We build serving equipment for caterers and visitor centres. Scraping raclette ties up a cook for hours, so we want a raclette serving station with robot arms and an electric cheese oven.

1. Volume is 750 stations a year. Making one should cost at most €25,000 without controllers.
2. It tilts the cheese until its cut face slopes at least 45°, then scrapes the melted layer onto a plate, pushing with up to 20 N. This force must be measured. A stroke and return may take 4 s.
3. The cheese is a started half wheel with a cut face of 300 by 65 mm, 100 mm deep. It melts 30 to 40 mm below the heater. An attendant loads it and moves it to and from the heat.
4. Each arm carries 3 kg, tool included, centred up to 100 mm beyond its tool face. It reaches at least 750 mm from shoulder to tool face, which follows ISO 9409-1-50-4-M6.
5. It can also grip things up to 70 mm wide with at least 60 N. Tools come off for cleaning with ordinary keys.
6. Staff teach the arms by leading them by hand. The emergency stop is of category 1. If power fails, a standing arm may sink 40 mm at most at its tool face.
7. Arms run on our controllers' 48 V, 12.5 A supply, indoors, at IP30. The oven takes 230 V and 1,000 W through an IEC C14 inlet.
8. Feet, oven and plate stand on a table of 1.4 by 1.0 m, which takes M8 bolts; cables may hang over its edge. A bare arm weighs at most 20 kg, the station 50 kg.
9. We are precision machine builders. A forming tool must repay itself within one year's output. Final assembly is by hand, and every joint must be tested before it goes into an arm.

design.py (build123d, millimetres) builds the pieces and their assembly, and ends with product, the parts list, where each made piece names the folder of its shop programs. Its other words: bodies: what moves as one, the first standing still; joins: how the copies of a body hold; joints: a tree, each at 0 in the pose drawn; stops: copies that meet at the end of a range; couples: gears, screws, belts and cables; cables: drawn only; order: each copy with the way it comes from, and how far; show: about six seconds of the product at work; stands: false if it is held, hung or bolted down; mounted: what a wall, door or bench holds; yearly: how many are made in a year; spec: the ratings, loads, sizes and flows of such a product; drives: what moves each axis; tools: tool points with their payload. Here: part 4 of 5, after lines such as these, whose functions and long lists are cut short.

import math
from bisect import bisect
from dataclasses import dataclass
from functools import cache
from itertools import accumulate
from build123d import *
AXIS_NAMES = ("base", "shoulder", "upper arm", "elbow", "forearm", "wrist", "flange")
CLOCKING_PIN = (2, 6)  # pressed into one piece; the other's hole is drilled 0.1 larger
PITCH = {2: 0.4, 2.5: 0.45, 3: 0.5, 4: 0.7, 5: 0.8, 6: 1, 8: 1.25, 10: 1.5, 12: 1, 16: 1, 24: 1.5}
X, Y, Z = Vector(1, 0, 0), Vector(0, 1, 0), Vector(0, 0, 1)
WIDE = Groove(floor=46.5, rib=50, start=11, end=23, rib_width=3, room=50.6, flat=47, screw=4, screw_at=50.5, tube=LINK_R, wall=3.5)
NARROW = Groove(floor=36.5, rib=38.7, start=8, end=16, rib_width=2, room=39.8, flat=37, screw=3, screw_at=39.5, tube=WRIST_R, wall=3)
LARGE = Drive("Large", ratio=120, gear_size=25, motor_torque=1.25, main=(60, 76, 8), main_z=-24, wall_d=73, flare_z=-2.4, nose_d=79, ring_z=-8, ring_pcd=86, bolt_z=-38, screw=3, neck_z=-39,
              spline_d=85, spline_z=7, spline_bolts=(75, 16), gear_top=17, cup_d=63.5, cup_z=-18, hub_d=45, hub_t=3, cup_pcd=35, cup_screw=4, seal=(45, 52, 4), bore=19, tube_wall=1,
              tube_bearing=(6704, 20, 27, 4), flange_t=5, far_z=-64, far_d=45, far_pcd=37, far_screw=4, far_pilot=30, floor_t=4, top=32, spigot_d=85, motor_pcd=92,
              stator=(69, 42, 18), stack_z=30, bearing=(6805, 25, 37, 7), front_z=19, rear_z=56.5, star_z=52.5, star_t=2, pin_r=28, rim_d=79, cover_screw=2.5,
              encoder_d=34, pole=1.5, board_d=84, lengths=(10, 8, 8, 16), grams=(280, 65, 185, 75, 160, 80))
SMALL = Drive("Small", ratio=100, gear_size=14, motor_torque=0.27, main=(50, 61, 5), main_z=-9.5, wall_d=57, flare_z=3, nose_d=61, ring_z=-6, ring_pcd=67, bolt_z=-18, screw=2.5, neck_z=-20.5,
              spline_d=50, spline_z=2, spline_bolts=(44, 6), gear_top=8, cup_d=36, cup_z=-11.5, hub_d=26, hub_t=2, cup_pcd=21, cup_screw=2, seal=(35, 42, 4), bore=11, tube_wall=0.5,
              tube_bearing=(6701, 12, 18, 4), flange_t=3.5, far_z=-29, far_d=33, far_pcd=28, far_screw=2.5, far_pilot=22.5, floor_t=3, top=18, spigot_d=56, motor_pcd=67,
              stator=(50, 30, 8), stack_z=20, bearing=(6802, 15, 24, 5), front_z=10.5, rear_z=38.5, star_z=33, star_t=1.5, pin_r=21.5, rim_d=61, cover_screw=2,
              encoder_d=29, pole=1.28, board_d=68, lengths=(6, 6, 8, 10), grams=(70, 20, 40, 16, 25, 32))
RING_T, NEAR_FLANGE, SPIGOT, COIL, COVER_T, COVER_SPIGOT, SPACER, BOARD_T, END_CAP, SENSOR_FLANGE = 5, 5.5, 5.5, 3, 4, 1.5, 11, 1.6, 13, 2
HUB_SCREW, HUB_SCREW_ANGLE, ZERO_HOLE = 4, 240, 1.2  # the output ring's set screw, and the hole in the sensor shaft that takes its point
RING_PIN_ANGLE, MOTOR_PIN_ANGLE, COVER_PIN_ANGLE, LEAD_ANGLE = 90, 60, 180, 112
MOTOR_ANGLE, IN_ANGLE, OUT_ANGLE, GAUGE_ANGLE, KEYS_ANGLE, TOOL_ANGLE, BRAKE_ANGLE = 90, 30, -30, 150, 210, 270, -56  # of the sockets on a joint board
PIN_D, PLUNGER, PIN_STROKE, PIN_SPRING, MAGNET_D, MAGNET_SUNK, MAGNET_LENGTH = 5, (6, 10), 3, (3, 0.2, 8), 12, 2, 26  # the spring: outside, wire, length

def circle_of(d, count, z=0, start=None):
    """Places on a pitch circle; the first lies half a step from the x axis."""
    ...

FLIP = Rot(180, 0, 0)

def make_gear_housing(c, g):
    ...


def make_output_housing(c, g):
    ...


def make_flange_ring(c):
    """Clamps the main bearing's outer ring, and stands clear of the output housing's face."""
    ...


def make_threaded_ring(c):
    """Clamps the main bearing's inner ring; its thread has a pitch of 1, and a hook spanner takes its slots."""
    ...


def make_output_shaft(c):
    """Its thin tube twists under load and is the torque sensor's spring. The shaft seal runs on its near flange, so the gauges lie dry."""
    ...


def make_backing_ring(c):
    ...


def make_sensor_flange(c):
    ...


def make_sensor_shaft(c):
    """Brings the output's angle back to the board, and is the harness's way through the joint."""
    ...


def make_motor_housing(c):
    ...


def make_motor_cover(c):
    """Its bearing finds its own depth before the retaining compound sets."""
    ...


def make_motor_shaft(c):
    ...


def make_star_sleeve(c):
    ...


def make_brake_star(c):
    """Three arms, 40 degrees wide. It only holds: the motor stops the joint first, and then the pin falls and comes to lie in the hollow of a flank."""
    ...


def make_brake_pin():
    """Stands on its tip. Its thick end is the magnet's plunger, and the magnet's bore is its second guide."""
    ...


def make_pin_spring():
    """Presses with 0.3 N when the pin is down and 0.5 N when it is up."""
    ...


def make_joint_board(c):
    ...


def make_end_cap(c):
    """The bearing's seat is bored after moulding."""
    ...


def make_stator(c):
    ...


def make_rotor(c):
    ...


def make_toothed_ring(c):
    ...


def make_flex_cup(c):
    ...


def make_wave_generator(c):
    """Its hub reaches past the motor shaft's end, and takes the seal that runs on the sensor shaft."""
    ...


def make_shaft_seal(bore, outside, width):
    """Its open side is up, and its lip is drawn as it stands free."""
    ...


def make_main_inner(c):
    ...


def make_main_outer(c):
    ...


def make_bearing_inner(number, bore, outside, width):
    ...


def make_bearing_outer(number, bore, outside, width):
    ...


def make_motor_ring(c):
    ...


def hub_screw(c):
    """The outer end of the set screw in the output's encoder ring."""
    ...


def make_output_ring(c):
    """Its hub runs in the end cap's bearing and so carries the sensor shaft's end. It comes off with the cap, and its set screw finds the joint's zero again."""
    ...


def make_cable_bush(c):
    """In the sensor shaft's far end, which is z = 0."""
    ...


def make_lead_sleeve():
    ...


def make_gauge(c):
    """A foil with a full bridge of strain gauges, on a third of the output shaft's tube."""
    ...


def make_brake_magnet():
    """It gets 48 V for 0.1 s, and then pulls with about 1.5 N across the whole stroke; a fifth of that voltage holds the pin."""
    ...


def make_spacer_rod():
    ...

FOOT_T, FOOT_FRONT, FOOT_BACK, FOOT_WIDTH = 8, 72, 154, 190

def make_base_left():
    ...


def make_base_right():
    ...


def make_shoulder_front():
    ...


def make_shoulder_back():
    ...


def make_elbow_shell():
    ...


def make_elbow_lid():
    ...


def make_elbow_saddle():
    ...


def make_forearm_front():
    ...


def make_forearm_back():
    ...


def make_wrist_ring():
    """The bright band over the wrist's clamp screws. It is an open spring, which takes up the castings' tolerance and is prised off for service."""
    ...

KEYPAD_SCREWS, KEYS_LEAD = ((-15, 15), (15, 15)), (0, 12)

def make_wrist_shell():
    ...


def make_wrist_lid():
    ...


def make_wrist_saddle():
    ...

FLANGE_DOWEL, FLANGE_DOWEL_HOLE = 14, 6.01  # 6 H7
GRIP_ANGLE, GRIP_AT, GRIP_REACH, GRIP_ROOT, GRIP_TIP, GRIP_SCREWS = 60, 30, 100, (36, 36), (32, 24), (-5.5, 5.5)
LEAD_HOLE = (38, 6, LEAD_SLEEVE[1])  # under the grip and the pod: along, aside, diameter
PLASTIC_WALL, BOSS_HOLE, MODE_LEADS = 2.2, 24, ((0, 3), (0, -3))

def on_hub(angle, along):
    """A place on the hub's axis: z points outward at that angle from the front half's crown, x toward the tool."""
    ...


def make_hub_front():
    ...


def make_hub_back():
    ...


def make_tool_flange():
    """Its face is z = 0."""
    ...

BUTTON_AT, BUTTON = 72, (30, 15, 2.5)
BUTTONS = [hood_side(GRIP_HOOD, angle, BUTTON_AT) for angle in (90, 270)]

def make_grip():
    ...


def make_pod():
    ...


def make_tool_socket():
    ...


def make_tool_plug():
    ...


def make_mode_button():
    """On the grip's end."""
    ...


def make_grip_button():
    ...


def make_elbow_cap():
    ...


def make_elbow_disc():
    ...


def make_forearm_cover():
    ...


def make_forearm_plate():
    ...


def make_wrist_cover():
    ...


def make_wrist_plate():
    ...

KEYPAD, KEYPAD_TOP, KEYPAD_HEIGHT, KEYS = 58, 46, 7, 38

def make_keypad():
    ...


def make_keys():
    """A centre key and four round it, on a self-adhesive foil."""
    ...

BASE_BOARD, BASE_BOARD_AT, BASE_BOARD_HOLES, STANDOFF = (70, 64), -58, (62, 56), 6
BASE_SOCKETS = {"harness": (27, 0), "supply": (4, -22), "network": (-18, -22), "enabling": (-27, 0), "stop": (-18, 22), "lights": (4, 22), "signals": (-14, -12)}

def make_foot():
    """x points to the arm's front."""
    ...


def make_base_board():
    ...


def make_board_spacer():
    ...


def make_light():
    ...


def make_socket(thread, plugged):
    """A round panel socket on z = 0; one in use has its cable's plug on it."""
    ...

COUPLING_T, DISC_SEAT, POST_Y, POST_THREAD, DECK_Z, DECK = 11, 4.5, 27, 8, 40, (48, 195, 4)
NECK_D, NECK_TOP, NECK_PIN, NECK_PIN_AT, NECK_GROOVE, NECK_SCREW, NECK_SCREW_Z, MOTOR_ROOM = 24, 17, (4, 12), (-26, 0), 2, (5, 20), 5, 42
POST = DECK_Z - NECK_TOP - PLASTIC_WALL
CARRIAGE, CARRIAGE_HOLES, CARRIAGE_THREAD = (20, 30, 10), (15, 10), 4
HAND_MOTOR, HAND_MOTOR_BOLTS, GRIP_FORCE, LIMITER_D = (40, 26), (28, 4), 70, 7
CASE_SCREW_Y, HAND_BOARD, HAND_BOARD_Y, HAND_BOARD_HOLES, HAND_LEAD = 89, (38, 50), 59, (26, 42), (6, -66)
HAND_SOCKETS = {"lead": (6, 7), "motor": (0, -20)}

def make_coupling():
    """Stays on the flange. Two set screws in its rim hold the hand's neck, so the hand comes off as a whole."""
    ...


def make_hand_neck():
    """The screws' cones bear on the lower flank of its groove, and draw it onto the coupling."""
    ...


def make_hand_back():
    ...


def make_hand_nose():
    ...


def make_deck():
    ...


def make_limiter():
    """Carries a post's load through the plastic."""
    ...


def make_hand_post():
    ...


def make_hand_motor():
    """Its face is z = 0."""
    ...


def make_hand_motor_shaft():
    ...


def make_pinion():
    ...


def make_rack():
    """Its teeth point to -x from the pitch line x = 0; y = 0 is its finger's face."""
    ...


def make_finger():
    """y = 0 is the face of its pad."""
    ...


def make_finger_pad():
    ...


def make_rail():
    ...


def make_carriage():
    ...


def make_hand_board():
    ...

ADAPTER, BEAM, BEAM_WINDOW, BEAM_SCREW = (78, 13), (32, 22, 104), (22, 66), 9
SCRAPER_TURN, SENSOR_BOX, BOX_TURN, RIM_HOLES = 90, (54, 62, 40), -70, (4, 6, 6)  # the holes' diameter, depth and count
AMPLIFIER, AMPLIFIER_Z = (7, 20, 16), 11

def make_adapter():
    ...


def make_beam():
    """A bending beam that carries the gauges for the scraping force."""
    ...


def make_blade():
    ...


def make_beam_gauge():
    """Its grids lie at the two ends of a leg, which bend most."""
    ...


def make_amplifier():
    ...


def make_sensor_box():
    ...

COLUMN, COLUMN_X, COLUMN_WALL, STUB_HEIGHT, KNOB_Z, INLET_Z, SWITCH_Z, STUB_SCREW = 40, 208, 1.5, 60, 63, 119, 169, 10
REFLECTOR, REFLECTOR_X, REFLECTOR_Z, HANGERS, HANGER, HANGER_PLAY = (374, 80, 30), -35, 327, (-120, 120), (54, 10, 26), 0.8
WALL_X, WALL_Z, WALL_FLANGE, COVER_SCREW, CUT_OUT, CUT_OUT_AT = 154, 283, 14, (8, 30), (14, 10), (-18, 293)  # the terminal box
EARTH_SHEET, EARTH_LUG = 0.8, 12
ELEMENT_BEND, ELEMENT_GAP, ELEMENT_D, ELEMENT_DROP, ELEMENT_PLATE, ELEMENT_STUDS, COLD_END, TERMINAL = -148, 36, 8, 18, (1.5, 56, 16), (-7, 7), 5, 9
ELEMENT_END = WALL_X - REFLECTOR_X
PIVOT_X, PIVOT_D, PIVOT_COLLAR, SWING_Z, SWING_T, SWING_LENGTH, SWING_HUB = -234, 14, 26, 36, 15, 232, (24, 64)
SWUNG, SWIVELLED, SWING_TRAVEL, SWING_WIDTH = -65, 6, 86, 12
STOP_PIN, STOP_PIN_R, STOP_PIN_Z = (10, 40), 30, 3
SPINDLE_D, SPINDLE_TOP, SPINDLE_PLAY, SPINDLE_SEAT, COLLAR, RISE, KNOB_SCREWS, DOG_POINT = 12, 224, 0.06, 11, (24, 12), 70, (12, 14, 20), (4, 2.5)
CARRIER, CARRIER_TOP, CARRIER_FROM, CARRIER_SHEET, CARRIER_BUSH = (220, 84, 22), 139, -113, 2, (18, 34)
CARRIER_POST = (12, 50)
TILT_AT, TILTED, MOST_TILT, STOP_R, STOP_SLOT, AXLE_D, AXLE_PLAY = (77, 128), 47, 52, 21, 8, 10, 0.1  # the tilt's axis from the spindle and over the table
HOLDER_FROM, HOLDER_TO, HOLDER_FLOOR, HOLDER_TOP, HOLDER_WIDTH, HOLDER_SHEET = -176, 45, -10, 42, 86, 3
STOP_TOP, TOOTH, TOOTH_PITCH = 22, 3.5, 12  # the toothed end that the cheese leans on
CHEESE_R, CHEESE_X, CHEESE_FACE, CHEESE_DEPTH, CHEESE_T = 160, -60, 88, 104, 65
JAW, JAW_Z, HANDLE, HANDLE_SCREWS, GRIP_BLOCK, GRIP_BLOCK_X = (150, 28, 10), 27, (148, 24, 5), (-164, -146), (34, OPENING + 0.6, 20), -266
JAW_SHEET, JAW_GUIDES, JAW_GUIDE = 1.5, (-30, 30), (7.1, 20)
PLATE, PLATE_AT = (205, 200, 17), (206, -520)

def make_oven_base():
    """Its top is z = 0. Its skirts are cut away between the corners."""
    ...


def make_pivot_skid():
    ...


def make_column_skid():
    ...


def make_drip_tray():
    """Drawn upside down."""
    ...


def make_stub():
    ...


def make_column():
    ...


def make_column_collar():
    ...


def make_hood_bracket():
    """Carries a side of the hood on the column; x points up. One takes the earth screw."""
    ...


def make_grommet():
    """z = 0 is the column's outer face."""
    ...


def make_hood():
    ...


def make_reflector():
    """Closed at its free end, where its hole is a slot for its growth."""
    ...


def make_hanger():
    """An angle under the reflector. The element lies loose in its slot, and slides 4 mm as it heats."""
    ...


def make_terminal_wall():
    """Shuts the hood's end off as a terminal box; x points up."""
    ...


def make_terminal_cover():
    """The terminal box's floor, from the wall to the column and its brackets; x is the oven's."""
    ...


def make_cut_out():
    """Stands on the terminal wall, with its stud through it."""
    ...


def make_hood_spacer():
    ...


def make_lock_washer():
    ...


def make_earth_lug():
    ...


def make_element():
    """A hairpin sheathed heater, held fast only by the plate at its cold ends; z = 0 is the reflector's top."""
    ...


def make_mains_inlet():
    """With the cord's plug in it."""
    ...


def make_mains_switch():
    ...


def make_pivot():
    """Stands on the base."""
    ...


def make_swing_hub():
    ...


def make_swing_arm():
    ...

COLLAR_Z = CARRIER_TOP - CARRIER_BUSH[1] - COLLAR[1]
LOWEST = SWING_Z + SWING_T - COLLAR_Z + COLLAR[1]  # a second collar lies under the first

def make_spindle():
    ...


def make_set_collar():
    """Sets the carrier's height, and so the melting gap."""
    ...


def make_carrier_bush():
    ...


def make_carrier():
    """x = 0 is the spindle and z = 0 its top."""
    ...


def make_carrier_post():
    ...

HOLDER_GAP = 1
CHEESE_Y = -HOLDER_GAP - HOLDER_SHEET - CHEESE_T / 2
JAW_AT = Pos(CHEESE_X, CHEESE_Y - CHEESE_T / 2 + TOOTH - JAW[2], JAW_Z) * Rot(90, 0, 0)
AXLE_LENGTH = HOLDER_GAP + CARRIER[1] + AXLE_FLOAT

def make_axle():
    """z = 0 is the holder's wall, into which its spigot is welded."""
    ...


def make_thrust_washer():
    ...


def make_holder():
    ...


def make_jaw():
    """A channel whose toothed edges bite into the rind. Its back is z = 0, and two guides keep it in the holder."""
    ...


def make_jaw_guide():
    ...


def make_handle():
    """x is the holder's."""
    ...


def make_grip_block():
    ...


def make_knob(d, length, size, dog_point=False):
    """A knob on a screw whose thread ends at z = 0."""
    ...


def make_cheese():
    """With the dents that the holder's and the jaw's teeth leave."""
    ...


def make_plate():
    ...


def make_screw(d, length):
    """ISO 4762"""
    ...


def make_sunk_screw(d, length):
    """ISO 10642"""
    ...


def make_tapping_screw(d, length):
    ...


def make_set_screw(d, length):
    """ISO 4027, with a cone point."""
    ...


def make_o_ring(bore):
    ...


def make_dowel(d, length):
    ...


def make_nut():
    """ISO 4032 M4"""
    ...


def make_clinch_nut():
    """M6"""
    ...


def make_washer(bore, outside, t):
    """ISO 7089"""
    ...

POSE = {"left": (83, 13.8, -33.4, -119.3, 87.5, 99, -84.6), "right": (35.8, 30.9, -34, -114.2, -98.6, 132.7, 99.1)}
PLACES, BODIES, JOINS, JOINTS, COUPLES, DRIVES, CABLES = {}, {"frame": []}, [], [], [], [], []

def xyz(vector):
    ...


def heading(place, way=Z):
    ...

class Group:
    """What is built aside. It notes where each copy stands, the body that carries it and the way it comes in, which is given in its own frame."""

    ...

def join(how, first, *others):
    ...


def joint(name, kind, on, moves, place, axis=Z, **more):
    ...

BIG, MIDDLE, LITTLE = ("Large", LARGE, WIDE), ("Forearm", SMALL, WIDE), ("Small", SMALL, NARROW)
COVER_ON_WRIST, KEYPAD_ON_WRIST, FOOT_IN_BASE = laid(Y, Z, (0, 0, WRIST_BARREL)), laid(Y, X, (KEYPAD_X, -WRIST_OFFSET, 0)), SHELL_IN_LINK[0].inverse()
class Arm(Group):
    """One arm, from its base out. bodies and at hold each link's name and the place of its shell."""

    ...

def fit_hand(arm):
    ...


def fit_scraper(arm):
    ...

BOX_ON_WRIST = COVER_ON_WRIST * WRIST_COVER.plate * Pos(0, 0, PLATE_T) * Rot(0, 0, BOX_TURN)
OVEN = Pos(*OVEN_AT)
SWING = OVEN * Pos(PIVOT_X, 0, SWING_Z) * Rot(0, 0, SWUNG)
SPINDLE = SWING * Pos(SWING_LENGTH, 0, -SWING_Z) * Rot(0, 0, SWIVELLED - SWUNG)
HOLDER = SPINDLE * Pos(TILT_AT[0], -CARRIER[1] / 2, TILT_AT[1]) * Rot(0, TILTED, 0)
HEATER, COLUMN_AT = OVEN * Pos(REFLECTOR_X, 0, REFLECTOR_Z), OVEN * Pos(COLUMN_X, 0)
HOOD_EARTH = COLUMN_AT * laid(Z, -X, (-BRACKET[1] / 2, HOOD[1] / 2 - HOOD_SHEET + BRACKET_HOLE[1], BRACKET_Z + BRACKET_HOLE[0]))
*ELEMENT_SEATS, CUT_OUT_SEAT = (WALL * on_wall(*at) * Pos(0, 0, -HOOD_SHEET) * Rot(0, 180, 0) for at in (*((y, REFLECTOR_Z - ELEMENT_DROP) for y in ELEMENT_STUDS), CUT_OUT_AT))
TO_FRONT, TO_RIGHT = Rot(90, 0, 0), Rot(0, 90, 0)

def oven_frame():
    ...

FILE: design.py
def fit_cheese_holder(oven):
    swing, carrier, holder = Group("swing arm"), Group("carrier"), Group("holder")
    join("press", swing.put("Swing arm", "swing arm", SWING), swing.put("Swing hub", "swing arm", SWING), swing.put("Spindle", "swing arm", SWING * Pos(SWING_LENGTH, 0)))
    oven.take(swing, OVEN, travel=70)
    for down, turn in ((COLLAR[1], 0), (0, 180)):  # the lower collar catches the carrier when the upper one is loosened
        collar = SPINDLE * Pos(0, 0, COLLAR_Z - down) * Rot(0, 0, turn)
        oven.put("Set collar", "collar", collar, travel=150)
        oven.put("Collar knob", "collar", collar * Pos(SPINDLE_D / 2, 0, COLLAR[1] / 2) * TO_RIGHT)
    join("rests", "Set collar-1", "Set collar-2")
    top, flange = SPINDLE * Pos(0, 0, CARRIER_TOP), SPINDLE * Pos(TILT_AT[0], -CARRIER[1] / 2, TILT_AT[1])
    post = top * Pos(CARRIER_FROM + CARRIER_POST[0] / 2, (CARRIER[1] + CARRIER_POST[0]) / 2, -CARRIER[2])
    join("weld", carrier.put("Carrier", "carrier", top), carrier.put("Carrier bush", "carrier", top, -Z), carrier.put("Carrier post", "carrier", post, Y))
    stop, = carrier.screw(4, 6, "carrier", [flange * Pos(STOP_R, 0) * TO_FRONT])
    carrier.put("Nut M4", "carrier", flange * Pos(STOP_R, CARRIER_SHEET) * TO_FRONT * FLIP)
    axle = HOLDER * Pos(0, -HOLDER_GAP) * TO_FRONT * FLIP
    join("weld", holder.put("Holder", "holder", HOLDER), holder.put("Holder axle", "holder", axle))
    nut = holder.put("Clinch nut", "holder", HOLDER * Pos(CHEESE_X, HOLDER_SHEET - HOLDER_GAP - HOLDER_WIDTH, JAW_Z) * TO_FRONT * FLIP, travel=10)
    join("press", "Holder-1", nut)
    guides, jaw = [HOLDER * JAW_AT * Pos(x, 0, -JAW_SHEET) for x in JAW_GUIDES], Group("jaw")
    clamp = [jaw.put("Jaw", "holder", HOLDER * JAW_AT), *jaw.put_all("Jaw guide", "holder", guides, -Z)]
    join("press", *clamp)
    holder.take(jaw, HOLDER)
    holder.steps[-1] = {"put": holder.steps[-1]["put"], "path": [heading(HOLDER, Y * 25), heading(HOLDER, Z * 60)]}
    clamp += holder.put_all("Washer M4", "holder", [guide * Pos(0, 0, JAW_GUIDE[1]) for guide in guides])
    clamp += holder.screw(4, 8, "holder", [guide * Pos(0, 0, JAW_GUIDE[1] + 0.8) for guide in guides])
    holder.put("Thrust washer", "holder", axle, travel=90)
    handle = HOLDER * Pos(0, CHEESE_Y, HOLDER_FLOOR - HOLDER_SHEET)
    holder.put("Handle", "holder", handle, -Z)
    holder.screw(5, 8, "holder", [handle * Pos(x, 0, HOLDER_SHEET) for x in HANDLE_SCREWS])
    holder.put("Grip block", "holder", handle * Pos(GRIP_BLOCK_X, 0))
    holder.screw(5, 25, "holder", [handle * Pos(GRIP_BLOCK_X, 0, GRIP_BLOCK[2])])
    carrier.take(holder, HOLDER, -Y)
    carrier.put("Washer M6", "holder", axle * Pos(0, 0, AXLE_LENGTH))
    carrier.screw(6, 12, "holder", [axle * Pos(0, 0, AXLE_LENGTH + 1.6)])
    oven.take(carrier, OVEN, travel=130)
    oven.put("Cheese", "holder", HOLDER * Pos(0, CHEESE_Y))
    oven.steps[-1]["aside"] = {name: heading(HOLDER, -Y * (TOOTH + 1)) for name in clamp}
    oven.put("Jaw knob", "holder", HOLDER * JAW_AT)
    clear = {**LEFT.raised, **RIGHT.raised}
    level = {**clear, "tilt": -TILTED}
    joint("swing", "hinge", "frame", "swing arm", SWING, range=[0, SWING_TRAVEL], after=level)
    joint("height", "slide", "swing arm", "collar", SPINDLE, range=[LOWEST, RISE], after=level, comes_out=True, holds_by=["Collar knob-1", "Spindle-1"])
    joint("swivel", "hinge", "collar", "carrier", SPINDLE, after=level)
    joint("tilt", "hinge", "carrier", "holder", HOLDER, Y, range=[-TILTED, MOST_TILT - TILTED], after=clear, holds_by=["Finger pad-1", "Grip block-1"])
    return [{"joint": "swing", "at": at, "between": ["Swing arm-1", f"Dowel 10x40-{k}"]} for k, at in enumerate((0, SWING_TRAVEL), 1)] + \
        [{"joint": "tilt", "at": at - TILTED, "between": ["Holder-1", stop]} for at in (0, MOST_TILT)] + [{"joint": "height", "at": LOWEST, "between": ["Set collar-1", "Swing arm-1"]}]


STATION, LEFT, RIGHT, STOVE = Group("station"), Arm("left"), Arm("right"), oven_frame()
fit_hand(LEFT)
fit_scraper(RIGHT)
STOPS = fit_cheese_holder(STOVE)
STATION.take(STOVE, OVEN)
STATION.take(LEFT, HOLDER, -X, 150)
STATION.take(RIGHT, HOLDER, Z, 150)
STATION.put("Plate", "frame", Pos(*PLATE_AT), -Y)


# ---------------------------------------------------------------- cables
PLUG, BEND = 7, 3.3  # the bends' radius is in diameters
# The harness has two cores for each pole and a twisted pair, in FEP: 0.5 mm2 up to axis 4 (12.5 A), and 0.25 mm2 on to the wrist (4 A).
HARNESS, WRIST_HARNESS = 5, 4
# the harness's way through links 1 to 6: straight run, corners in the link's shell, straight run
WAYS = ((10, ((-63, 72, -20), (-40, 101, -4)), 12), (8, ((-16, 90, 2), (-84, 42, 15)), 6), (12, ((-52, -46, 38), (-32, -33, 44), (-20, -41, 89)), 27),
        (11, ((-13, -14, 85), (-31, -32, 50), (-37, -41, 40), (-41, -49, 30)), 9), (6, ((-119, 50, 6), (-41, 79, 13)), 12), (27, ((14, -36, 32), (26, -46, 25)), 15))


def on(body, place, *points):
    return [(body, (place * Pos(*point)).position) for point in points]


def cable(d, finish, corners):
    """A cable through corners, each with its body, and bent round them."""
    ways = [(b - a).normalized() for (_, a), (_, b) in zip(corners, corners[1:])]
    through = [[corners[0][0], xyz(corners[0][1]), xyz(ways[0])]]
    for (body, at), before, after in zip(corners[1:], ways, ways[1:]):
        half = math.radians(before.get_angle(after)) / 2
        reach, sag = BEND * d * math.tan(half), BEND * d * (1 / math.cos(half) - 1)
        bend = [(at - before * reach, before), (at + (after - before).normalized() * sag, (before + after).normalized()), (at + after * reach, after)] if half > 0.05 else [(at, after)]
        through += [[body, xyz(point), xyz(way)] for point, way in bend]
    CABLES.append({"d": d, "finish": finish, "through": through + [[corners[-1][0], xyz(corners[-1][1]), xyz(ways[-1])]]})


def cores(d, colours, corners, apart):
    """Single wires side by side."""
    for k, colour in enumerate(colours):
        cable(d, f"{colour} plastic", [(body, at + Vector(apart) * (k - (len(colours) - 1) / 2)) for body, at in corners])


def plug(seat, angle, *heights):
    """Points over a socket of a joint board."""
    c, case, _, at, _ = seat
    return on(case, at * Rot(0, 0, angle), *((c.socket_r, 0, c.board_z + BOARD_T + PLUG + z) for z in heights))


def through_shaft(seat, angle, arch, beyond, aside=(0, 0)):
    """From a socket over the end cap and down the sensor shaft."""
    c, _, out, _, at_out = seat
    return plug(seat, angle, 0, arch) + on(out, at_out, (*aside, c.board_z + BOARD_T + PLUG + arch), (*aside, c.far_z - 4 - beyond))


def wire_cartridge(seat):
    c, case, out, at, at_out = seat
    coil, outside, notch, under, top = c.stator[0] / 2 - 1.5, c.rim_d / 2 + 3, c.board_d / 2 - 1.5, c.board_z - 5, c.board_z + BOARD_T + PLUG
    for k, colour in zip((-1, 0, 1), ("black", "brown", "grey")):  # the motor's cores come up through the board's notch, and into its plug from above
        lead, pin, arch = at * Rot(0, 0, LEAD_ANGLE) * Pos(0, 1.45 * k), at * Rot(0, 0, MOTOR_ANGLE) * Pos(c.socket_r - 1, -1.45 * k), top + (13 if c is LARGE else 11) + 1.5 * k
        cable(1.4, f"{colour} plastic", on(case, lead, (coil, 0, c.lead_z), (outside, 0, c.lead_z), (outside, 0, c.cover_z + COVER_T), (notch, 0, under), (notch, 0, arch))
              + on(case, pin, (0, 0, arch), (0, 0, top)))
    socket = Vector(c.socket_r, 0).rotate(Axis.Z, BRAKE_ANGLE)
    cores(0.8, ("red", "black"), on(case, at, (c.pin_r, -MAGNET_D / 2, under - 3), (socket.X, socket.Y, under - 3), (socket.X, socket.Y, under)), heading(at, X))
    hole, aside = c.sensor_pcd / 2, Vector(c.tube_bore / 2 - 1.2, 0).rotate(Axis.Z, GAUGE_ANGLE)
    # the gauges' lead is potted in its two holes
    cable(1, "yellow plastic", through_shaft(seat, GAUGE_ANGLE, 8, 8, (aside.X, aside.Y))
          + on(out, at_out, (hole, 0, c.far_z - 12), (hole, 0, c.far_z + c.flange_t + 1), (c.torsion_d / 2 + 0.9, 0, c.gauge_z)))

def wire_base(arm):
    floor = arm.at[0] * FOOT_IN_BASE
    board = floor * Pos(BASE_BOARD_AT, 0, FOOT_T + STANDOFF + BOARD_T + PLUG)

    def socket(name, rise):
        return on("frame", board, (*BASE_SOCKETS[name], rise), (*BASE_SOCKETS[name], 0))
    cable(HARNESS, "grey plastic", through_shaft(arm.seats[0], IN_ANGLE, 17, 16) + socket("harness", 12))
    cores(1.5, ("red", "red", "black", "black", "yellow", "green"), on("frame", arm.panel["Arm socket"], (0, 0, -7), (0, 0, -12)) + socket("supply", 10.5), heading(floor, X * 2.5))
    cable(3, "black rubber", on("frame", arm.panel["Arm socket"], (5, 0, -7), (5, 0, -12)) + socket("signals", 15))
    for piece, name, d, rise in (("Network socket", "network", 2, 8), ("Enabling socket", "enabling", 2, 25), ("Stop socket", "stop", 2, 9)):
        cable(d, "black rubber", on("frame", arm.panel[piece], (0, 0, -7), (0, 0, -12)) + socket(name, rise))
    for side in (1, -1):
        cores(1, ("blue", "black"), on("frame", arm.panel[side], (0, 0, -6), (0, 0, -14)) + socket("lights", 20), heading(floor, X * 2))
    for piece, d, side in (("Arm socket", 9, -1), ("Stop socket", 5, 1)):
        start, run = on("frame", arm.panel[piece], (0, 0, 45), (0, 0, 47 + 6 * d)), (floor * Pos(-150, side * 200)).position
        cable(d, "black rubber", start + on("frame", Pos(run.X, run.Y, d / 2), (0, 0, 0), (0, 160, 0)))


def wire_arm(arm):
    """The harness's contacts are latched into the plugs after threading; the plugs are left out"""
    wire_base(arm)
    for seat in arm.seats:
        wire_cartridge(seat)
    for link, (leave, corners, arrive) in enumerate(WAYS, 1):
        last, following = arm.seats[link - 1:link + 1]
        start = plug(last, OUT_ANGLE, 0, leave) if link == 1 else through_shaft(last, OUT_ANGLE, 17 if link < 4 else 16, leave)
        cable(HARNESS if link < 4 else WRIST_HARNESS, "grey plastic", start + on(arm.bodies[link], arm.at[link], *corners) + plug(following, IN_ANGLE, arrive, 0))
    last, hub, at = arm.seats[6], arm.bodies[7], arm.at[7]
    cable(2.5, "grey plastic", through_shaft(last, TOOL_ANGLE, 12, 12) + on(hub, at, (41, 10, 8), (37, 37, 30)) + on(hub, arm.tool_socket, (0, 0, -6)))
    cable(1.5, "white plastic", plug(last, KEYS_ANGLE, 0, 6) + on(arm.bodies[6], arm.at[6] * KEYPAD_ON_WRIST, (*KEYS_LEAD, -12), (*KEYS_LEAD, KEYPAD_HEIGHT)))
    grip, (along, aside, _) = at * on_hub(GRIP_ANGLE, GRIP_AT), LEAD_HOLE
    for side, button, hole in zip((1, -1), BUTTONS, MODE_LEADS):  # three cores in a jacket to each button, and beside each a single core of the mode key's
        ends = on(hub, grip, (0, side * aside, BUTTON_AT)) + on(hub, grip * button, (0, 0, -2)), on(hub, grip, (0, side * aside, GRIP_REACH - 14), (*hole, GRIP_REACH - 8), (*hole, GRIP_REACH))
        for way, d, end in zip((1, -1), (1.5, 1), ends):
            sleeve = (along - GRIP_AT, side * (aside + 0.7 * way))
            cable(d, "white plastic", through_shaft(last, KEYS_ANGLE, 9.6 + 0.7 * way, 6 - 0.7 * way, (-2.3 - 0.2 * way, side * (0.7 * way - 1.8))) + on(hub, grip, (*sleeve, 26), (*sleeve, 48)) + end)


def wire_tools():
    hand, at, board = LEFT.bodies[7], LEFT.flange, LEFT.flange * Pos(0, -HAND_BOARD_Y, DECK_Z - STANDOFF - BOARD_T - PLUG) * FLIP
    cable(2.5, "black rubber", on(hand, LEFT.tool_socket, (0, 0, 13), (0, 0, 22)) + on(hand, at, (44, -46, 20), (40, -58, -6), (*HAND_LEAD, -6)) + on(hand, board, (*HAND_SOCKETS["lead"], 0)))
    motor = on(hand, board, (*HAND_SOCKETS["motor"], 0), (*HAND_SOCKETS["motor"], 4.6)) + on(hand, at, (-12, -30, 21), (-12, -16.5, 21))
    cores(1.2, ("red", "black", "grey"), motor, heading(at, X * 1.7))  # the grey one is the encoder's
    tool, wrist, right = RIGHT.bodies[7], RIGHT.bodies[6], RIGHT.at[6] * BOX_ON_WRIST * Pos(SENSOR_BOX[0] / 2, 0, 12) * TO_RIGHT
    beam, (deep, wide, high) = RIGHT.flange * Rot(0, 0, SCRAPER_TURN) * Pos(BEAM[0] / 2, 0, ADAPTER[1]), AMPLIFIER
    cable(1, "black rubber", on(tool, beam, (1.1, 0, (BEAM[2] - BEAM_WINDOW[1]) / 2 + 8), (1.1, 0, AMPLIFIER_Z + high / 2)))
    cable(2.5, "black rubber", on(tool, RIGHT.tool_socket, (0, 0, 13), (0, 0, 26)) + on(tool, beam, (deep / 2, -wide / 2 - 25, AMPLIFIER_Z), (deep / 2, -wide / 2, AMPLIFIER_Z)))
    cable(3.5, "grey plastic", on(wrist, right, (0, 0, 0), (0, 0, 22)) + on("frame", Pos(), (345, -420, 345), (385, -390, 230), (430, -345, 2), (410, -640, 2)))


def wire_oven():
    """The inner wires are 1 mm2, in glass-braided silicone, and lie in the column and the terminal box."""
    inlet, switch = (COLUMN_AT * Pos(COLUMN / 2, 0, z) * TO_RIGHT for z in (INLET_Z, SWITCH_Z))
    window, spade, side = REFLECTOR_Z - ELEMENT_DROP, WALL_X + COLD_END + TERMINAL, ELEMENT_GAP / 2

    def riser(x, y, z):
        return on("frame", COLUMN_AT, (x, y, z), (x, y, window), (-COLUMN / 2 - 6, y, window))

    def terminal(y):
        return on("frame", OVEN, (spade + 9, y, window), (spade, y, window))

    def cut_out(y):
        return on("frame", CUT_OUT_SEAT, (0, y, CUT_OUT[1] + 10), (0, y, CUT_OUT[1]))
    cable(6.5, "black rubber", on("frame", inlet, (0, 0, 45), (0, 0, 72), (62, 10, 72), (62, 50, 30)) + on("frame", OVEN, (290, 170, 3.5), (290, 330, 3.5)))
    for colour, y, end in (("brown", -4, cut_out(3)), ("blue", 4, terminal(side))):
        cable(2, f"{colour} plastic", on("frame", inlet, (-4, y, -16), (-4, y, -24)) + on("frame", switch, (4, y, -24), (4, y, -14)))
        cable(2, f"{colour} plastic", on("frame", switch, (-4, y, -14)) + riser(-8, y, SWITCH_Z + 4) + end)
    cable(2, "brown plastic", cut_out(-3)[::-1] + terminal(-side))
    earth = on("frame", HOOD_EARTH, (-4, 0, 15), (EARTH_LUG + 8, 0, 15), (EARTH_LUG + 8, 0, 1.5), (EARTH_LUG, 0, 1.5))
    cable(2, "green plastic", on("frame", inlet, (4, 0, -16)) + riser(-12, 0, INLET_Z - 4) + earth)


wire_arm(LEFT)
wire_arm(RIGHT)
wire_tools()
wire_oven()


def copies(piece, shape):
    return [place * shape for place in PLACES[piece]]


if __name__ == "__main__":
    assembly = Compound(children=[
        *copies("Large gear housing", make_gear_housing(LARGE, WIDE)),  # Large gear housing
        *copies("Large output housing", make_output_housing(LARGE, WIDE)),  # Large output housing
        *copies("Forearm gear housing", make_gear_housing(SMALL, WIDE)),  # Forearm gear housing
        *copies("Forearm output housing", make_output_housing(SMALL, WIDE)),  # Forearm output housing
        *copies("Small gear housing", make_gear_housing(SMALL, NARROW)),  # Small gear housing
        *copies("Small output housing", make_output_housing(SMALL, NARROW)),  # Small output housing
        *copies("Large flange ring", make_flange_ring(LARGE)),  # Large flange ring
        *copies("Large threaded ring", make_threaded_ring(LARGE)),  # Large threaded ring
        *copies("Large output shaft", make_output_shaft(LARGE)),  # Large output shaft
        *copies("Large backing ring", make_backing_ring(LARGE)),  # Large backing ring
        *copies("Large shaft seal", make_shaft_seal(*LARGE.seal)),  # Large shaft seal
        *copies("Large tube seal", make_shaft_seal(*LARGE.tube_seal)),  # Large tube seal
        *copies("Large sensor flange", make_sensor_flange(LARGE)),  # Large sensor flange
        *copies("Large sensor shaft", make_sensor_shaft(LARGE)),  # Large sensor shaft
        *copies("Large motor housing", make_motor_housing(LARGE)),  # Large motor housing
        *copies("Large motor cover", make_motor_cover(LARGE)),  # Large motor cover
        *copies("Large motor shaft", make_motor_shaft(LARGE)),  # Large motor shaft
        *copies("Large star sleeve", make_star_sleeve(LARGE)),  # Large star sleeve
        *copies("Large brake star", make_brake_star(LARGE)),  # Large brake star
        *copies("Large joint board", make_joint_board(LARGE)),  # Large joint board
        *copies("Large end cap", make_end_cap(LARGE)),  # Large end cap
        *copies("Large stator", make_stator(LARGE)),  # Large stator
        *copies("Large rotor", make_rotor(LARGE)),  # Large rotor
        *copies("Large toothed ring", make_toothed_ring(LARGE)),  # Large toothed ring
        *copies("Large flex cup", make_flex_cup(LARGE)),  # Large flex cup
        *copies("Large wave generator", make_wave_generator(LARGE)),  # Large wave generator
        *copies("Large main bearing inner ring", make_main_inner(LARGE)),  # Large main bearing inner ring
        *copies("Large main bearing outer ring", make_main_outer(LARGE)),  # Large main bearing outer ring
        *copies("Large bearing inner ring", make_bearing_inner(*LARGE.bearing)),  # Large bearing inner ring
        *copies("Large bearing outer ring", make_bearing_outer(*LARGE.bearing)),  # Large bearing outer ring
        *copies("Large tube bearing inner ring", make_bearing_inner(*LARGE.tube_bearing)),  # Large tube bearing inner ring
        *copies("Large tube bearing outer ring", make_bearing_outer(*LARGE.tube_bearing)),  # Large tube bearing outer ring
        *copies("Large motor encoder ring", make_motor_ring(LARGE)),  # Large motor encoder ring
        *copies("Large output encoder ring", make_output_ring(LARGE)),  # Large output encoder ring
        *copies("Large cable bush", make_cable_bush(LARGE)),  # Large cable bush
        *copies("Large torque gauge", make_gauge(LARGE)),  # Large torque gauge
        *copies("Small flange ring", make_flange_ring(SMALL)),  # Small flange ring
        *copies("Small threaded ring", make_threaded_ring(SMALL)),  # Small threaded ring
        *copies("Small output shaft", make_output_shaft(SMALL)),  # Small output shaft
        *copies("Small backing ring", make_backing_ring(SMALL)),  # Small backing ring
        *copies("Small shaft seal", make_shaft_seal(*SMALL.seal)),  # Small shaft seal
        *copies("Small tube seal", make_shaft_seal(*SMALL.tube_seal)),  # Small tube seal
        *copies("Small sensor flange", make_sensor_flange(SMALL)),  # Small sensor flange
        *copies("Small sensor shaft", make_sensor_shaft(SMALL)),  # Small sensor shaft
        *copies("Small motor housing", make_motor_housing(SMALL)),  # Small motor housing
        *copies("Small motor cover", make_motor_cover(SMALL)),  # Small motor cover
        *copies("Small motor shaft", make_motor_shaft(SMALL)),  # Small motor shaft
        *copies("Small star sleeve", make_star_sleeve(SMALL)),  # Small star sleeve
        *copies("Small brake star", make_brake_star(SMALL)),  # Small brake star
        *copies("Small joint board", make_joint_board(SMALL)),  # Small joint board
        *copies("Small end cap", make_end_cap(SMALL)),  # Small end cap
        *copies("Small stator", make_stator(SMALL)),  # Small stator
        *copies("Small rotor", make_rotor(SMALL)),  # Small rotor
        *copies("Small toothed ring", make_toothed_ring(SMALL)),  # Small toothed ring
        *copies("Small flex cup", make_flex_cup(SMALL)),  # Small flex cup
        *copies("Small wave generator", make_wave_generator(SMALL)),  # Small wave generator
        *copies("Small main bearing inner ring", make_main_inner(SMALL)),  # Small main bearing inner ring
        *copies("Small main bearing outer ring", make_main_outer(SMALL)),  # Small main bearing outer ring
        *copies("Small bearing inner ring", make_bearing_inner(*SMALL.bearing)),  # Small bearing inner ring
        *copies("Small bearing outer ring", make_bearing_outer(*SMALL.bearing)),  # Small bearing outer ring
        *copies("Small tube bearing inner ring", make_bearing_inner(*SMALL.tube_bearing)),  # Small tube bearing inner ring
        *copies("Small tube bearing outer ring", make_bearing_outer(*SMALL.tube_bearing)),  # Small tube bearing outer ring
        *copies("Small motor encoder ring", make_motor_ring(SMALL)),  # Small motor encoder ring
        *copies("Small output encoder ring", make_output_ring(SMALL)),  # Small output encoder ring
        *copies("Small cable bush", make_cable_bush(SMALL)),  # Small cable bush
        *copies("Small torque gauge", make_gauge(SMALL)),  # Small torque gauge
        *copies("Brake pin", make_brake_pin()),  # Brake pin
        *copies("Brake spring", make_pin_spring()),  # Brake spring
        *copies("Brake magnet", make_brake_magnet()),  # Brake magnet
        *copies("Spacer rod", make_spacer_rod()),  # Spacer rod
        *copies("Base left half", make_base_left()),  # Base left half
        *copies("Base right half", make_base_right()),  # Base right half
        *copies("Foot", make_foot()),  # Foot
        *copies("Base board", make_base_board()),  # Base board
        *copies("Board spacer", make_board_spacer()),  # Board spacer
        *copies("Status light", make_light()),  # Status light
        *copies("Stop socket", make_socket(16, True)),  # Stop socket
        *copies("Network socket", make_socket(16, False)),  # Network socket
        *copies("Enabling socket", make_socket(12, False)),  # Enabling socket
        *copies("Arm socket", make_socket(24, True)),  # Arm socket
        *copies("Shoulder front shell", make_shoulder_front()),  # Shoulder front shell
        *copies("Shoulder back shell", make_shoulder_back()),  # Shoulder back shell
        *copies("Elbow shell", make_elbow_shell()),  # Elbow shell
        *copies("Elbow lid", make_elbow_lid()),  # Elbow lid
        *copies("Elbow saddle", make_elbow_saddle()),  # Elbow saddle
        *copies("Elbow cap", make_elbow_cap()),  # Elbow cap
        *copies("Elbow disc", make_elbow_disc()),  # Elbow disc
        *copies("Forearm front shell", make_forearm_front()),  # Forearm front shell
        *copies("Forearm back shell", make_forearm_back()),  # Forearm back shell
        *copies("Forearm cover", make_forearm_cover()),  # Forearm cover
        *copies("Forearm plate", make_forearm_plate()),  # Forearm plate
        *copies("Wrist ring", make_wrist_ring()),  # Wrist ring
        *copies("Wrist shell", make_wrist_shell()),  # Wrist shell
        *copies("Wrist lid", make_wrist_lid()),  # Wrist lid
        *copies("Wrist saddle", make_wrist_saddle()),  # Wrist saddle
        *copies("Wrist cover", make_wrist_cover()),  # Wrist cover
        *copies("Wrist plate", make_wrist_plate()),  # Wrist plate
        *copies("Keypad", make_keypad()),  # Keypad
        *copies("Keys", make_keys()),  # Keys
        *copies("Hub front half", make_hub_front()),  # Hub front half
        *copies("Hub back half", make_hub_back()),  # Hub back half
        *copies("Grip", make_grip()),  # Grip
        *copies("Enabling button", make_grip_button()),  # Enabling button
        *copies("Grip button", make_grip_button()),  # Grip button
        *copies("Mode button", make_mode_button()),  # Mode button
        *copies("Thrust washer", make_thrust_washer()),  # Thrust washer
        *copies("Pod", make_pod()),  # Pod
        *copies("Tool socket", make_tool_socket()),  # Tool socket
        *copies("Tool flange", make_tool_flange()),  # Tool flange
        *copies("Hand coupling", make_coupling()),  # Hand coupling
        *copies("Hand neck", make_hand_neck()),  # Hand neck
        *copies("Hand back", make_hand_back()),  # Hand back
        *copies("Hand nose", make_hand_nose()),  # Hand nose
        *copies("Limiter", make_limiter()),  # Limiter
        *copies("Hand post", make_hand_post()),  # Hand post
        *copies("Hand deck", make_deck()),  # Hand deck
        *copies("Hand motor", make_hand_motor()),  # Hand motor
        *copies("Hand motor shaft", make_hand_motor_shaft()),  # Hand motor shaft
        *copies("Hand board", make_hand_board()),  # Hand board
        *copies("Hand plug", make_tool_plug()),  # Hand plug
        *copies("Pinion", make_pinion()),  # Pinion
        *copies("Rack", make_rack()),  # Rack
        *copies("Finger", make_finger()),  # Finger
        *copies("Finger pad", make_finger_pad()),  # Finger pad
        *copies("Finger rail", make_rail()),  # Finger rail
        *copies("Finger carriage", make_carriage()),  # Finger carriage
        *copies("Scraper adapter", make_adapter()),  # Scraper adapter
        *copies("Scraper beam", make_beam()),  # Scraper beam
        *copies("Beam gauge", make_beam_gauge()),  # Beam gauge
        *copies("Gauge amplifier", make_amplifier()),  # Gauge amplifier
        *copies("Scraper plug", make_tool_plug()),  # Scraper plug
        *copies("Blade", make_blade()),  # Blade
        *copies("Sensor box", make_sensor_box()),  # Sensor box
        *copies("Oven base", make_oven_base()),  # Oven base
        *copies("Pivot skid", make_pivot_skid()),  # Pivot skid
        *copies("Column skid", make_column_skid()),  # Column skid
        *copies("Hood bracket", make_hood_bracket()),  # Hood bracket
        *copies("Grommet", make_grommet()),  # Grommet
        *copies("Drip tray", make_drip_tray()),  # Drip tray
        *copies("Column stub", make_stub()),  # Column stub
        *copies("Column", make_column()),  # Column
        *copies("Column collar", make_column_collar()),  # Column collar
        *copies("Hood", make_hood()),  # Hood
        *copies("Hood spacer", make_hood_spacer()),  # Hood spacer
        *copies("Reflector", make_reflector()),  # Reflector
        *copies("Heating element", make_element()),  # Heating element
        *copies("Element hanger", make_hanger()),  # Element hanger
        *copies("Terminal wall", make_terminal_wall()),  # Terminal wall
        *copies("Terminal cover", make_terminal_cover()),  # Terminal cover
        *copies("Cut-out", make_cut_out()),  # Cut-out
        *copies("Mains inlet", make_mains_inlet()),  # Mains inlet
        *copies("Mains switch", make_mains_switch()),  # Mains switch
        *copies("Column knob", make_knob(6, KNOB_SCREWS[0], 25)),  # Column knob
        *copies("Collar knob", make_knob(5, KNOB_SCREWS[1], 18)),  # Collar knob
        *copies("Jaw knob", make_knob(6, KNOB_SCREWS[2], 32, dog_point=True)),  # Jaw knob
        *copies("Clinch nut", make_clinch_nut()),  # Clinch nut
        *copies("Pivot", make_pivot()),  # Pivot
        *copies("Swing hub", make_swing_hub()),  # Swing hub
        *copies("Swing arm", make_swing_arm()),  # Swing arm
        *copies("Spindle", make_spindle()),  # Spindle
        *copies("Set collar", make_set_collar()),  # Set collar
        *copies("Carrier", make_carrier()),  # Carrier
        *copies("Carrier bush", make_carrier_bush()),  # Carrier bush
        *copies("Carrier post", make_carrier_post()),  # Carrier post
        *copies("Holder", make_holder()),  # Holder
        *copies("Holder axle", make_axle()),  # Holder axle
        *copies("Handle", make_handle()),  # Handle
        *copies("Grip block", make_grip_block()),  # Grip block
        *copies("Jaw", make_jaw()),  # Jaw
        *copies("Jaw guide", make_jaw_guide()),  # Jaw guide
        *copies("Cheese", make_cheese()),  # Cheese
        *copies("Plate", make_plate()),  # Plate
        *copies("Earth stud", make_screw(4, 8)),  # Earth stud
        *copies("Lock washer", make_lock_washer()),  # Lock washer
        *copies("Earth lug", make_earth_lug()),  # Earth lug
        *copies("Nut M4", make_nut()),  # Nut M4
        *copies("Washer M4", make_washer(4.3, 9, 0.8)),  # Washer M4
        *copies("Washer M6", make_washer(6.4, 12, 1.6)),  # Washer M6
        *copies("Set screw M2x4", make_set_screw(2, HUB_SCREW)),  # Set screw M2x4
        *copies("Set screw M5x20", make_set_screw(*NECK_SCREW)),  # Set screw M5x20
        *copies("Lead sleeve", make_lead_sleeve()),  # Lead sleeve
        *copies("Sunk screw M5x12", make_sunk_screw(5, 12)),  # Sunk screw M5x12
        *copies("Tapping screw 2.2x8", make_tapping_screw(2.2, 8)),  # Tapping screw 2.2x8
        *copies("Tapping screw 2.9x6.5", make_tapping_screw(2.9, 6.5)),  # Tapping screw 2.9x6.5
        *copies("Tapping screw 2.9x13", make_tapping_screw(2.9, 13)),  # Tapping screw 2.9x13
        *copies("Dowel 2x6", make_dowel(*CLOCKING_PIN)),  # Dowel 2x6
        *copies("Dowel 2.5x6", make_dowel(2.5, 6)),  # Dowel 2.5x6
        *copies("Dowel 4x8", make_dowel(4, 8)),  # Dowel 4x8
        *copies("Dowel 4x12", make_dowel(4, 12)),  # Dowel 4x12
        *copies("Dowel 6x14", make_dowel(6, FLANGE_DOWEL)),  # Dowel 6x14
        *copies("Dowel 10x40", make_dowel(*STOP_PIN)),  # Dowel 10x40
        *copies("O-ring 10x1.5", make_o_ring(10)),  # O-ring 10x1.5
        *copies("O-ring 18x1.5", make_o_ring(18)),  # O-ring 18x1.5
        *copies("O-ring 53x1.5", make_o_ring(53)),  # O-ring 53x1.5
        *copies("O-ring 82x1.5", make_o_ring(82)),  # O-ring 82x1.5
        *copies("Screw M2x6", make_screw(2, 6)),  # Screw M2x6
        *copies("Screw M2x8", make_screw(2, 8)),  # Screw M2x8
        *copies("Screw M2.5x6", make_screw(2.5, 6)),  # Screw M2.5x6
        *copies("Screw M2.5x8", make_screw(2.5, 8)),  # Screw M2.5x8
        *copies("Screw M2.5x10", make_screw(2.5, 10)),  # Screw M2.5x10
        *copies("Screw M2.5x12", make_screw(2.5, 12)),  # Screw M2.5x12
        *copies("Screw M2.5x16", make_screw(2.5, 16)),  # Screw M2.5x16
        *copies("Screw M2.5x20", make_screw(2.5, 20)),  # Screw M2.5x20
        *copies("Screw M2.5x25", make_screw(2.5, 25)),  # Screw M2.5x25
        *copies("Screw M3x6", make_screw(3, 6)),  # Screw M3x6
        *copies("Screw M3x8", make_screw(3, 8)),  # Screw M3x8
        *copies("Screw M3x10", make_screw(3, 10)),  # Screw M3x10
        *copies("Screw M3x12", make_screw(3, 12)),  # Screw M3x12
        *copies("Screw M3x16", make_screw(3, 16)),  # Screw M3x16
        *copies("Screw M3x35", make_screw(3, 35)),  # Screw M3x35
        *copies("Screw M4x6", make_screw(4, 6)),  # Screw M4x6
        *copies("Screw M4x8", make_screw(4, 8)),  # Screw M4x8
        *copies("Screw M4x10", make_screw(4, 10)),  # Screw M4x10
        *copies("Screw M4x12", make_screw(4, 12)),  # Screw M4x12
        *copies("Screw M4x20", make_screw(4, 20)),  # Screw M4x20
        *copies("Screw M5x8", make_screw(5, 8)),  # Screw M5x8
        *copies("Screw M5x10", make_screw(5, 10)),  # Screw M5x10
        *copies("Screw M5x20", make_screw(5, 20)),  # Screw M5x20
        *copies("Screw M5x25", make_screw(5, 25)),  # Screw M5x25
        *copies("Screw M6x12", make_screw(6, 12)),  # Screw M6x12
        *copies("Screw M6x20", make_screw(6, 20)),  # Screw M6x20
        *copies("Screw M8x20", make_screw(8, 20)),  # Screw M8x20
    ])


# ---------------------------------------------------------------- the product
def made(material, finish, *names, **more):
    return {name: {"folder": name.lower().replace(" ", "_"), "material": material, "finish": finish, **more} for name in names}


def bought(name, what, material, finish, grams, *threads, **more):
    return {name: {"bought": what, "material": material, "finish": finish, "grams": grams, **({"threads": list(threads)} if threads else {}), **more}}


def thread(d, start, length, male=False, pitch=None, way=Z):
    return {"male": male, "d": d, "pitch": pitch or PITCH[d], "from": xyz(Vector(start)), "to": xyz(Vector(start) + way * length)}


def cartridge_pieces(c):
    size, (stator, rotor, toothed, cup, generator, main) = c.name, c.grams
    motor, gear = f"frameless brushless motor {c.stator[0]} x {c.stator[2]}, 48 V, {c.motor_torque} N m", f"strain wave reducer set, size {c.gear_size}, {c.ratio}:1"
    main_bearing, ring_thread = "crossed roller bearing {} x {} x {}, sealed".format(*c.main), (c.main[0] - 2, (0, 0, c.neck_z))
    tube_bearing, encoder = "thin ball bearing {}, {} x {} x {}, sealed".format(*c.tube_bearing), f"nonius magnet ring of {c.encoder_d}, 32 and 31 pole pairs, poles of {c.pole}"
    gear_housings = [f"{name} gear housing" for name, drive, _ in (BIG, MIDDLE, LITTLE) if drive is c]
    return {
        **made(ALLOY, "aluminium", *gear_housings, threads=[thread(*ring_thread, c.main_z - c.main[2] - 1.5 - c.neck_z, True, 1)]),
        **made(STEEL, "blackened steel", f"{size} threaded ring", threads=[thread(*ring_thread, c.main_z - c.main[2] - c.neck_z, False, 1)]),
        **made(ALLOY, "aluminium", *(name.replace("gear", "output") for name in gear_housings), f"{size} motor housing", f"{size} motor cover", f"{size} sensor flange", f"{size} star sleeve", f"{size} flange ring"),
        **made(STEEL, "steel", f"{size} motor shaft"),
        **made(STEEL, "blackened steel", f"{size} backing ring"),
        **made("alloy steel 42CrMo4", "steel", f"{size} output shaft", f"{size} brake star"),
        **made("stainless steel 304", "stainless steel", f"{size} sensor shaft"),
        **made("PA6-GF30", "black plastic", f"{size} end cap"),
        **made("FR4", "green plastic", f"{size} joint board"),
        **bought(f"{size} stator", motor, "steel", "copper", stator),
        **bought(f"{size} rotor", motor, "steel", "steel", rotor),
        **bought(f"{size} toothed ring", gear, "steel", "steel", toothed),
        **bought(f"{size} flex cup", gear, "steel", "steel", cup),
        **bought(f"{size} wave generator", gear, "steel", "steel", generator),
        **bought(f"{size} main bearing inner ring", main_bearing, "steel", "steel", main * 0.45),
        **bought(f"{size} main bearing outer ring", main_bearing, "steel", "steel", main * 0.55),
        **{f"{size} bearing {race} ring": {"bought": f"BEARING {c.bearing[0]}"} for race in ("inner", "outer")},
        **bought(f"{size} tube bearing inner ring", tube_bearing, "steel", "steel", c.tube_d / 8),
        **bought(f"{size} tube bearing outer ring", tube_bearing, "steel", "steel", c.tube_d / 5),
        **bought(f"{size} shaft seal", "shaft seal {} x {} x {}".format(*c.seal), "rubber NBR", "black rubber", c.seal[0] / 10),
        **bought(f"{size} tube seal", "shaft seal {} x {} x {}".format(*c.tube_seal), "rubber NBR", "black rubber", c.tube_d / 15),
        **bought(f"{size} motor encoder ring", f"{encoder}, for a shaft of {c.end_d}", "steel", "blackened steel", c.encoder_d // 4),
        **bought(f"{size} output encoder ring", f"{encoder}, on a hub for a shaft of {c.tube_d}", "steel", "blackened steel", c.encoder_d // 2,
                 thread(2, hub_screw(c).position, -HUB_SCREW, way=X)),
        **bought(f"{size} cable bush", f"flanged cable bush for a bore of {c.tube_bore:g}", "PA6", "white plastic", 0.2),
        **bought(f"{size} torque gauge", f"full-bridge strain gauge foil, 1000 ohm, for a shaft of {c.torsion_d}", "polyimide", "#c8862a plastic", 0.2),
    }


ALLOY, STEEL, DIE_CAST, SHEET, WHITE, GREY, BLACK = "aluminium 6061-T6", "steel C45", "aluminium A380", "steel DC01", "#f2f2f0", "#5a6268 plastic", "#1c1d1f paint"
TOOL_PLUG = "keyed cable plug, 4 poles, 48 V 2 A"
GEAR_MOTOR, GUIDE = "flat DC gear motor 40 x 26 with encoder, 48 V 12 W, 1.7 N m", "miniature ball guide, size 9, 70 long, for a pitching moment of 10.8 N m"
PIECES = {
    **cartridge_pieces(LARGE), **cartridge_pieces(SMALL),
    **made("free-cutting steel 11SMnPb30", "steel", "Brake pin"),
    **made("spring steel", "steel", "Brake spring"),
    **made(DIE_CAST, f"{WHITE} paint", "Base left half", "Base right half", "Shoulder front shell", "Shoulder back shell", "Elbow shell", "Elbow lid", "Elbow saddle",
           "Forearm front shell", "Forearm back shell", "Wrist shell", "Wrist lid", "Wrist saddle"),
    **made(DIE_CAST, "chrome", "Hub front half", "Hub back half"),
    **made(ALLOY, f"{WHITE} paint", "Foot"),
    **made("stainless spring steel 301", "stainless steel", "Wrist ring", flexible=True),
    **made(ALLOY, "aluminium", "Tool flange", "Hand coupling", "Hand neck", "Hand deck", "Finger", "Scraper adapter", "Scraper beam", "Column stub", "Handle", "Pivot skid", "Column skid"),
    **made("PC-ABS", GREY, "Elbow cap", "Forearm cover", "Wrist cover", "Keypad"),
    **made("PC-ABS", f"{WHITE} plastic", "Elbow disc", "Grip", "Pod", "Hand back", "Hand nose"),
    **made("acrylic", f"{WHITE} plastic", "Forearm plate", "Wrist plate"),
    **made("FR4", "green plastic", "Base board", "Hand board"),
    **made(STEEL, "blackened steel", "Pinion", "Rack", "Pivot"),
    **made("rubber NBR", "black rubber", "Finger pad"),
    **made("stainless steel 420", "stainless steel", "Blade"),
    **made(SHEET, BLACK, "Oven base", "Carrier"),
    **made(SHEET, "#4a4f52 paint", "Hood", "Hood bracket", "Terminal wall"),  # heat-resistant silicone paint
    **made("mild steel S235", "#4a4f52 paint", "Column"),
    **made("mild steel S235", BLACK, "Carrier bush", "Carrier post", "Column collar"),
    **made("stainless steel 304", "stainless steel", "Drip tray", "Reflector", "Element hanger", "Terminal cover", "Jaw", "Holder", "Holder axle"),
    **made(ALLOY, "#6a6c72 paint", "Swing arm", "Swing hub"),
    **made("brass C360", "brass", "Spindle", "Set collar"),
    **made("beech", "beech", "Grip block"),
    **bought("Brake magnet", "tubular pull magnet 12 x 26, 100 ohm, 48 V 23 W for 0.1 s, 1 W holding", "steel", "zinc steel", 16),
    **bought("Spacer rod", "knurled press-in standoff M2.5 x 11", "steel", "zinc steel", 2, thread(2.5, (0, 0, SPACER), -7)),
    **bought("Lead sleeve", "cable sleeve 4.7 x 6", "rubber NBR", "black rubber", 0.1),
    **bought("Board spacer", "spacer sleeve 3.2 x 6 x 6", "PA6", "white plastic", 0.2),
    **bought("Hood spacer", "ceramic spacer sleeve 4.3 x 8 x 9", "steatite", "white plastic", 1),
    **bought("Status light", "LED light bar 5 V 0.3 W, self-adhesive", "PC", "#4a58ff plastic", 4),
    **bought("Stop socket", "M16 panel socket, 4 poles, with the stop button's plug", "brass", "black plastic", 35, thread(16, (0, 0, 0), -7, True)),
    **bought("Network socket", "M16 panel socket for Ethernet", "brass", "steel", 15, thread(16, (0, 0, 0), -7, True)),
    **bought("Enabling socket", "M12 panel socket, 4 poles", "brass", "steel", 10, thread(12, (0, 0, 0), -7, True)),
    **bought("Arm socket", "M24 hybrid panel socket 48 V 20 A, with the controller's plug", "brass", "black plastic", 80, thread(24, (0, 0, 0), -7, True)),
    **bought("Keys", "self-adhesive membrane keypad, 5 keys on a resistor ladder, 3.3 V", "PET", "#30343a plastic", 3),
    **bought("Enabling button", "flat three-position enabling switch, two channels, 3.3 V, self-adhesive", "PC", "#30343a plastic", 2),
    **bought("Grip button", "self-adhesive flat push button, 3.3 V", "PC", "#30343a plastic", 2),
    **bought("Mode button", "self-adhesive membrane key, 3.3 V", "PET", "#d8dadc plastic", 0.3),
    **bought("Thrust washer", "thrust washer 10 x 18 x 1", "PTFE", "white plastic", 0.4),
    **bought("Tool socket", "flanged panel socket, 4 poles, 48 V 2 A", "brass", "steel", 2),
    **bought("Hand plug", TOOL_PLUG, "PA6", "black plastic", 2),
    **bought("Limiter", "spacer sleeve 5.3 x 7 x 2.2", "steel", "zinc steel", 0.3),
    **bought("Hand post", "hexagon spacer M5, male and female", "steel", "zinc steel", 14, thread(5, (0, 0, 0), -POST_THREAD, True), thread(5, (0, 0, POST), -10)),
    **bought("Hand motor", GEAR_MOTOR, "steel", "steel", 130, *(thread(2.5, at.position, -6) for at in circle_of(*HAND_MOTOR_BOLTS))),
    **bought("Hand motor shaft", GEAR_MOTOR, "steel", "steel", 5),
    **bought("Finger rail", GUIDE, "steel", "steel", 25),
    **bought("Finger carriage", GUIDE, "steel", "steel", 19,
             *(thread(3, at.position + Z * CARRIAGE[2], -CARRIAGE_THREAD) for at in GridLocations(*CARRIAGE_HOLES, 2, 2).locations)),
    **bought("Beam gauge", "full-bridge strain gauge foil, 350 ohm, potted", "polyimide", "black plastic", 0.5),
    **bought("Gauge amplifier", "potted strain gauge amplifier with radio, 48 V 10 mA", "ABS", "white plastic", 4),
    **bought("Scraper plug", TOOL_PLUG, "PA6", "black plastic", 2),
    **bought("Sensor box", "radio receiver for a strain gauge amplifier, with USB, 5 V, on an adhesive pad", "ABS", "#26282b plastic", 90),
    **bought("Grommet", "grommet for a hole of 20 in a wall of 1.5", "silicone rubber", "black rubber", 1),
    **bought("Heating element", "sheathed heater 230 V 1000 W", "stainless steel 304", "blackened steel", 220, *(thread(4, (ELEMENT_END, y, -ELEMENT_DROP), 8, True, way=X) for y in ELEMENT_STUDS)),
    **bought("Cut-out", "thermostat 200 C with thermal fuse 240 C, 250 V 10 A, on an M4 stud", "steatite", "white plastic", 6, thread(4, (0, 0, 0), -6, True)),
    **bought("Mains inlet", "snap-in C14 inlet 250 V 10 A with earth and a 6.3 A fuse, and its cord's plug", "PA6", "black plastic", 35),
    **bought("Mains switch", "round snap-in rocker switch, two poles, 250 V 10 A", "PA6", "black plastic", 6),
    **bought("Column knob", "star knob screw M6 x 12", "steel", "black plastic", 10, thread(6, (0, 0, 0), KNOB_SCREWS[0], True)),
    **bought("Collar knob", "star knob screw M5 x 14", "steel", "black plastic", 6, thread(5, (0, 0, 0), KNOB_SCREWS[1], True)),
    **bought("Jaw knob", "star knob screw M6 x 20 with dog point", "steel", "black plastic", 16, thread(6, (0, 0, 0), KNOB_SCREWS[2], True)),
    **bought("Cheese", "part of a half wheel of raclette cheese", "cheese", "#e8b04a plastic", 1500, prop=True),
    **bought("Plate", "square porcelain plate", "porcelain", "white plastic", 450, prop=True),
    **bought("Lock washer", "serrated lock washer DIN 6798 A 4.3", "spring steel", "zinc steel", 0.1),

    **bought("Earth lug", "crimp ring lug M4 for 1 mm2", "brass", "zinc steel", 0.5),
    **bought("Set screw M2x4", "cone point set screw ISO 4027 M2 x 4", "steel", "blackened steel", 0.1, thread(2, (0, 0, 0), 1 - HUB_SCREW, True)),
    **bought("Set screw M5x20", "cone point set screw ISO 4027 M5 x 20", "steel", "blackened steel", 2.3, thread(5, (0, 0, 0), 2 - NECK_SCREW[1], True)),
    "Earth stud": {"bought": "ISO4762 M4x8"}, "Nut M4": {"bought": "ISO4032 M4"}, "Washer M4": {"bought": "ISO7089 M4"}, "Washer M6": {"bought": "ISO7089 M6"},
    "Clinch nut": {"bought": "CLINCH M6", "material": "stainless steel 420", "finish": "stainless steel"},  # hardened, for a sheet of 304
    "Jaw guide": {"bought": "STANDOFF M4x20", "material": "stainless steel 304", "finish": "stainless steel"},
    **{name: {"bought": f"{standard} {name.split()[-1]}"} for name in PLACES
       for kind, standard in (("Screw", "ISO4762"), ("Sunk screw", "ISO10642"), ("O-ring", "ORING"), ("Tapping screw", "TAPPING"), ("Dowel", "ISO2338")) if name.startswith(kind)},
}
for name in PIECES:
    if name.startswith("Screw M5"):  # these are on the scraper and the holder, by the cheese
        PIECES[name].update(material="stainless steel 304", finish="stainless steel")

# the taught stroke: down the face, a flick over the plate, and back to the top; then the holder is lowered
STROKE = ((37.6, 32.4, -32.3, -116, -97, 129.6, 102.6), (39.7, 35, -30.4, -117.5, -96.7, 125.4, 107), (44.5, 39.8, -27.1, -118.8, -97.4, 108.2, 114),
          (44.4, 13.1, -29.8, -124.8, -93.9, 117.5, 91.3), (28.9, 26.3, -36.6, -103.6, -98.3, 137.5, 86.4), (27.1, 29.6, -36.6, -101.2, -98.5, 139.1, 87.9),
          (29.6, 29, -35, -106.5, -99.7, 135.7, 92.3), (31.9, 29.3, -33.3, -110.8, -99.9, 132.7, 96.3), POSE["right"])
PARKED = (52, 6, -26, -118, -80, 105, 70)
LOWERING = {38: (80.8, 16.9, -34.6, -120, 86.8, 96.2, -88.3), 29: (78.3, 21.6, -35.2, -120.1, 88, 92.4, -93), 20: (75.8, 27.3, -35.1, -119.3, 89.6, 88.6, -97.5),
            10: (73.4, 34.2, -34.2, -117.6, 92, 85.3, -102.1), 0: (71.4, 41.3, -32.6, -115, 94.6, 83, -106)}


def move(side, angles, seconds, **more):
    return {"move": {**{f"{side} {name}": round(to - now, 1) for name, to, now in zip(AXIS_NAMES, angles, POSE[side])}, **more}, "seconds": seconds, "steady": True}
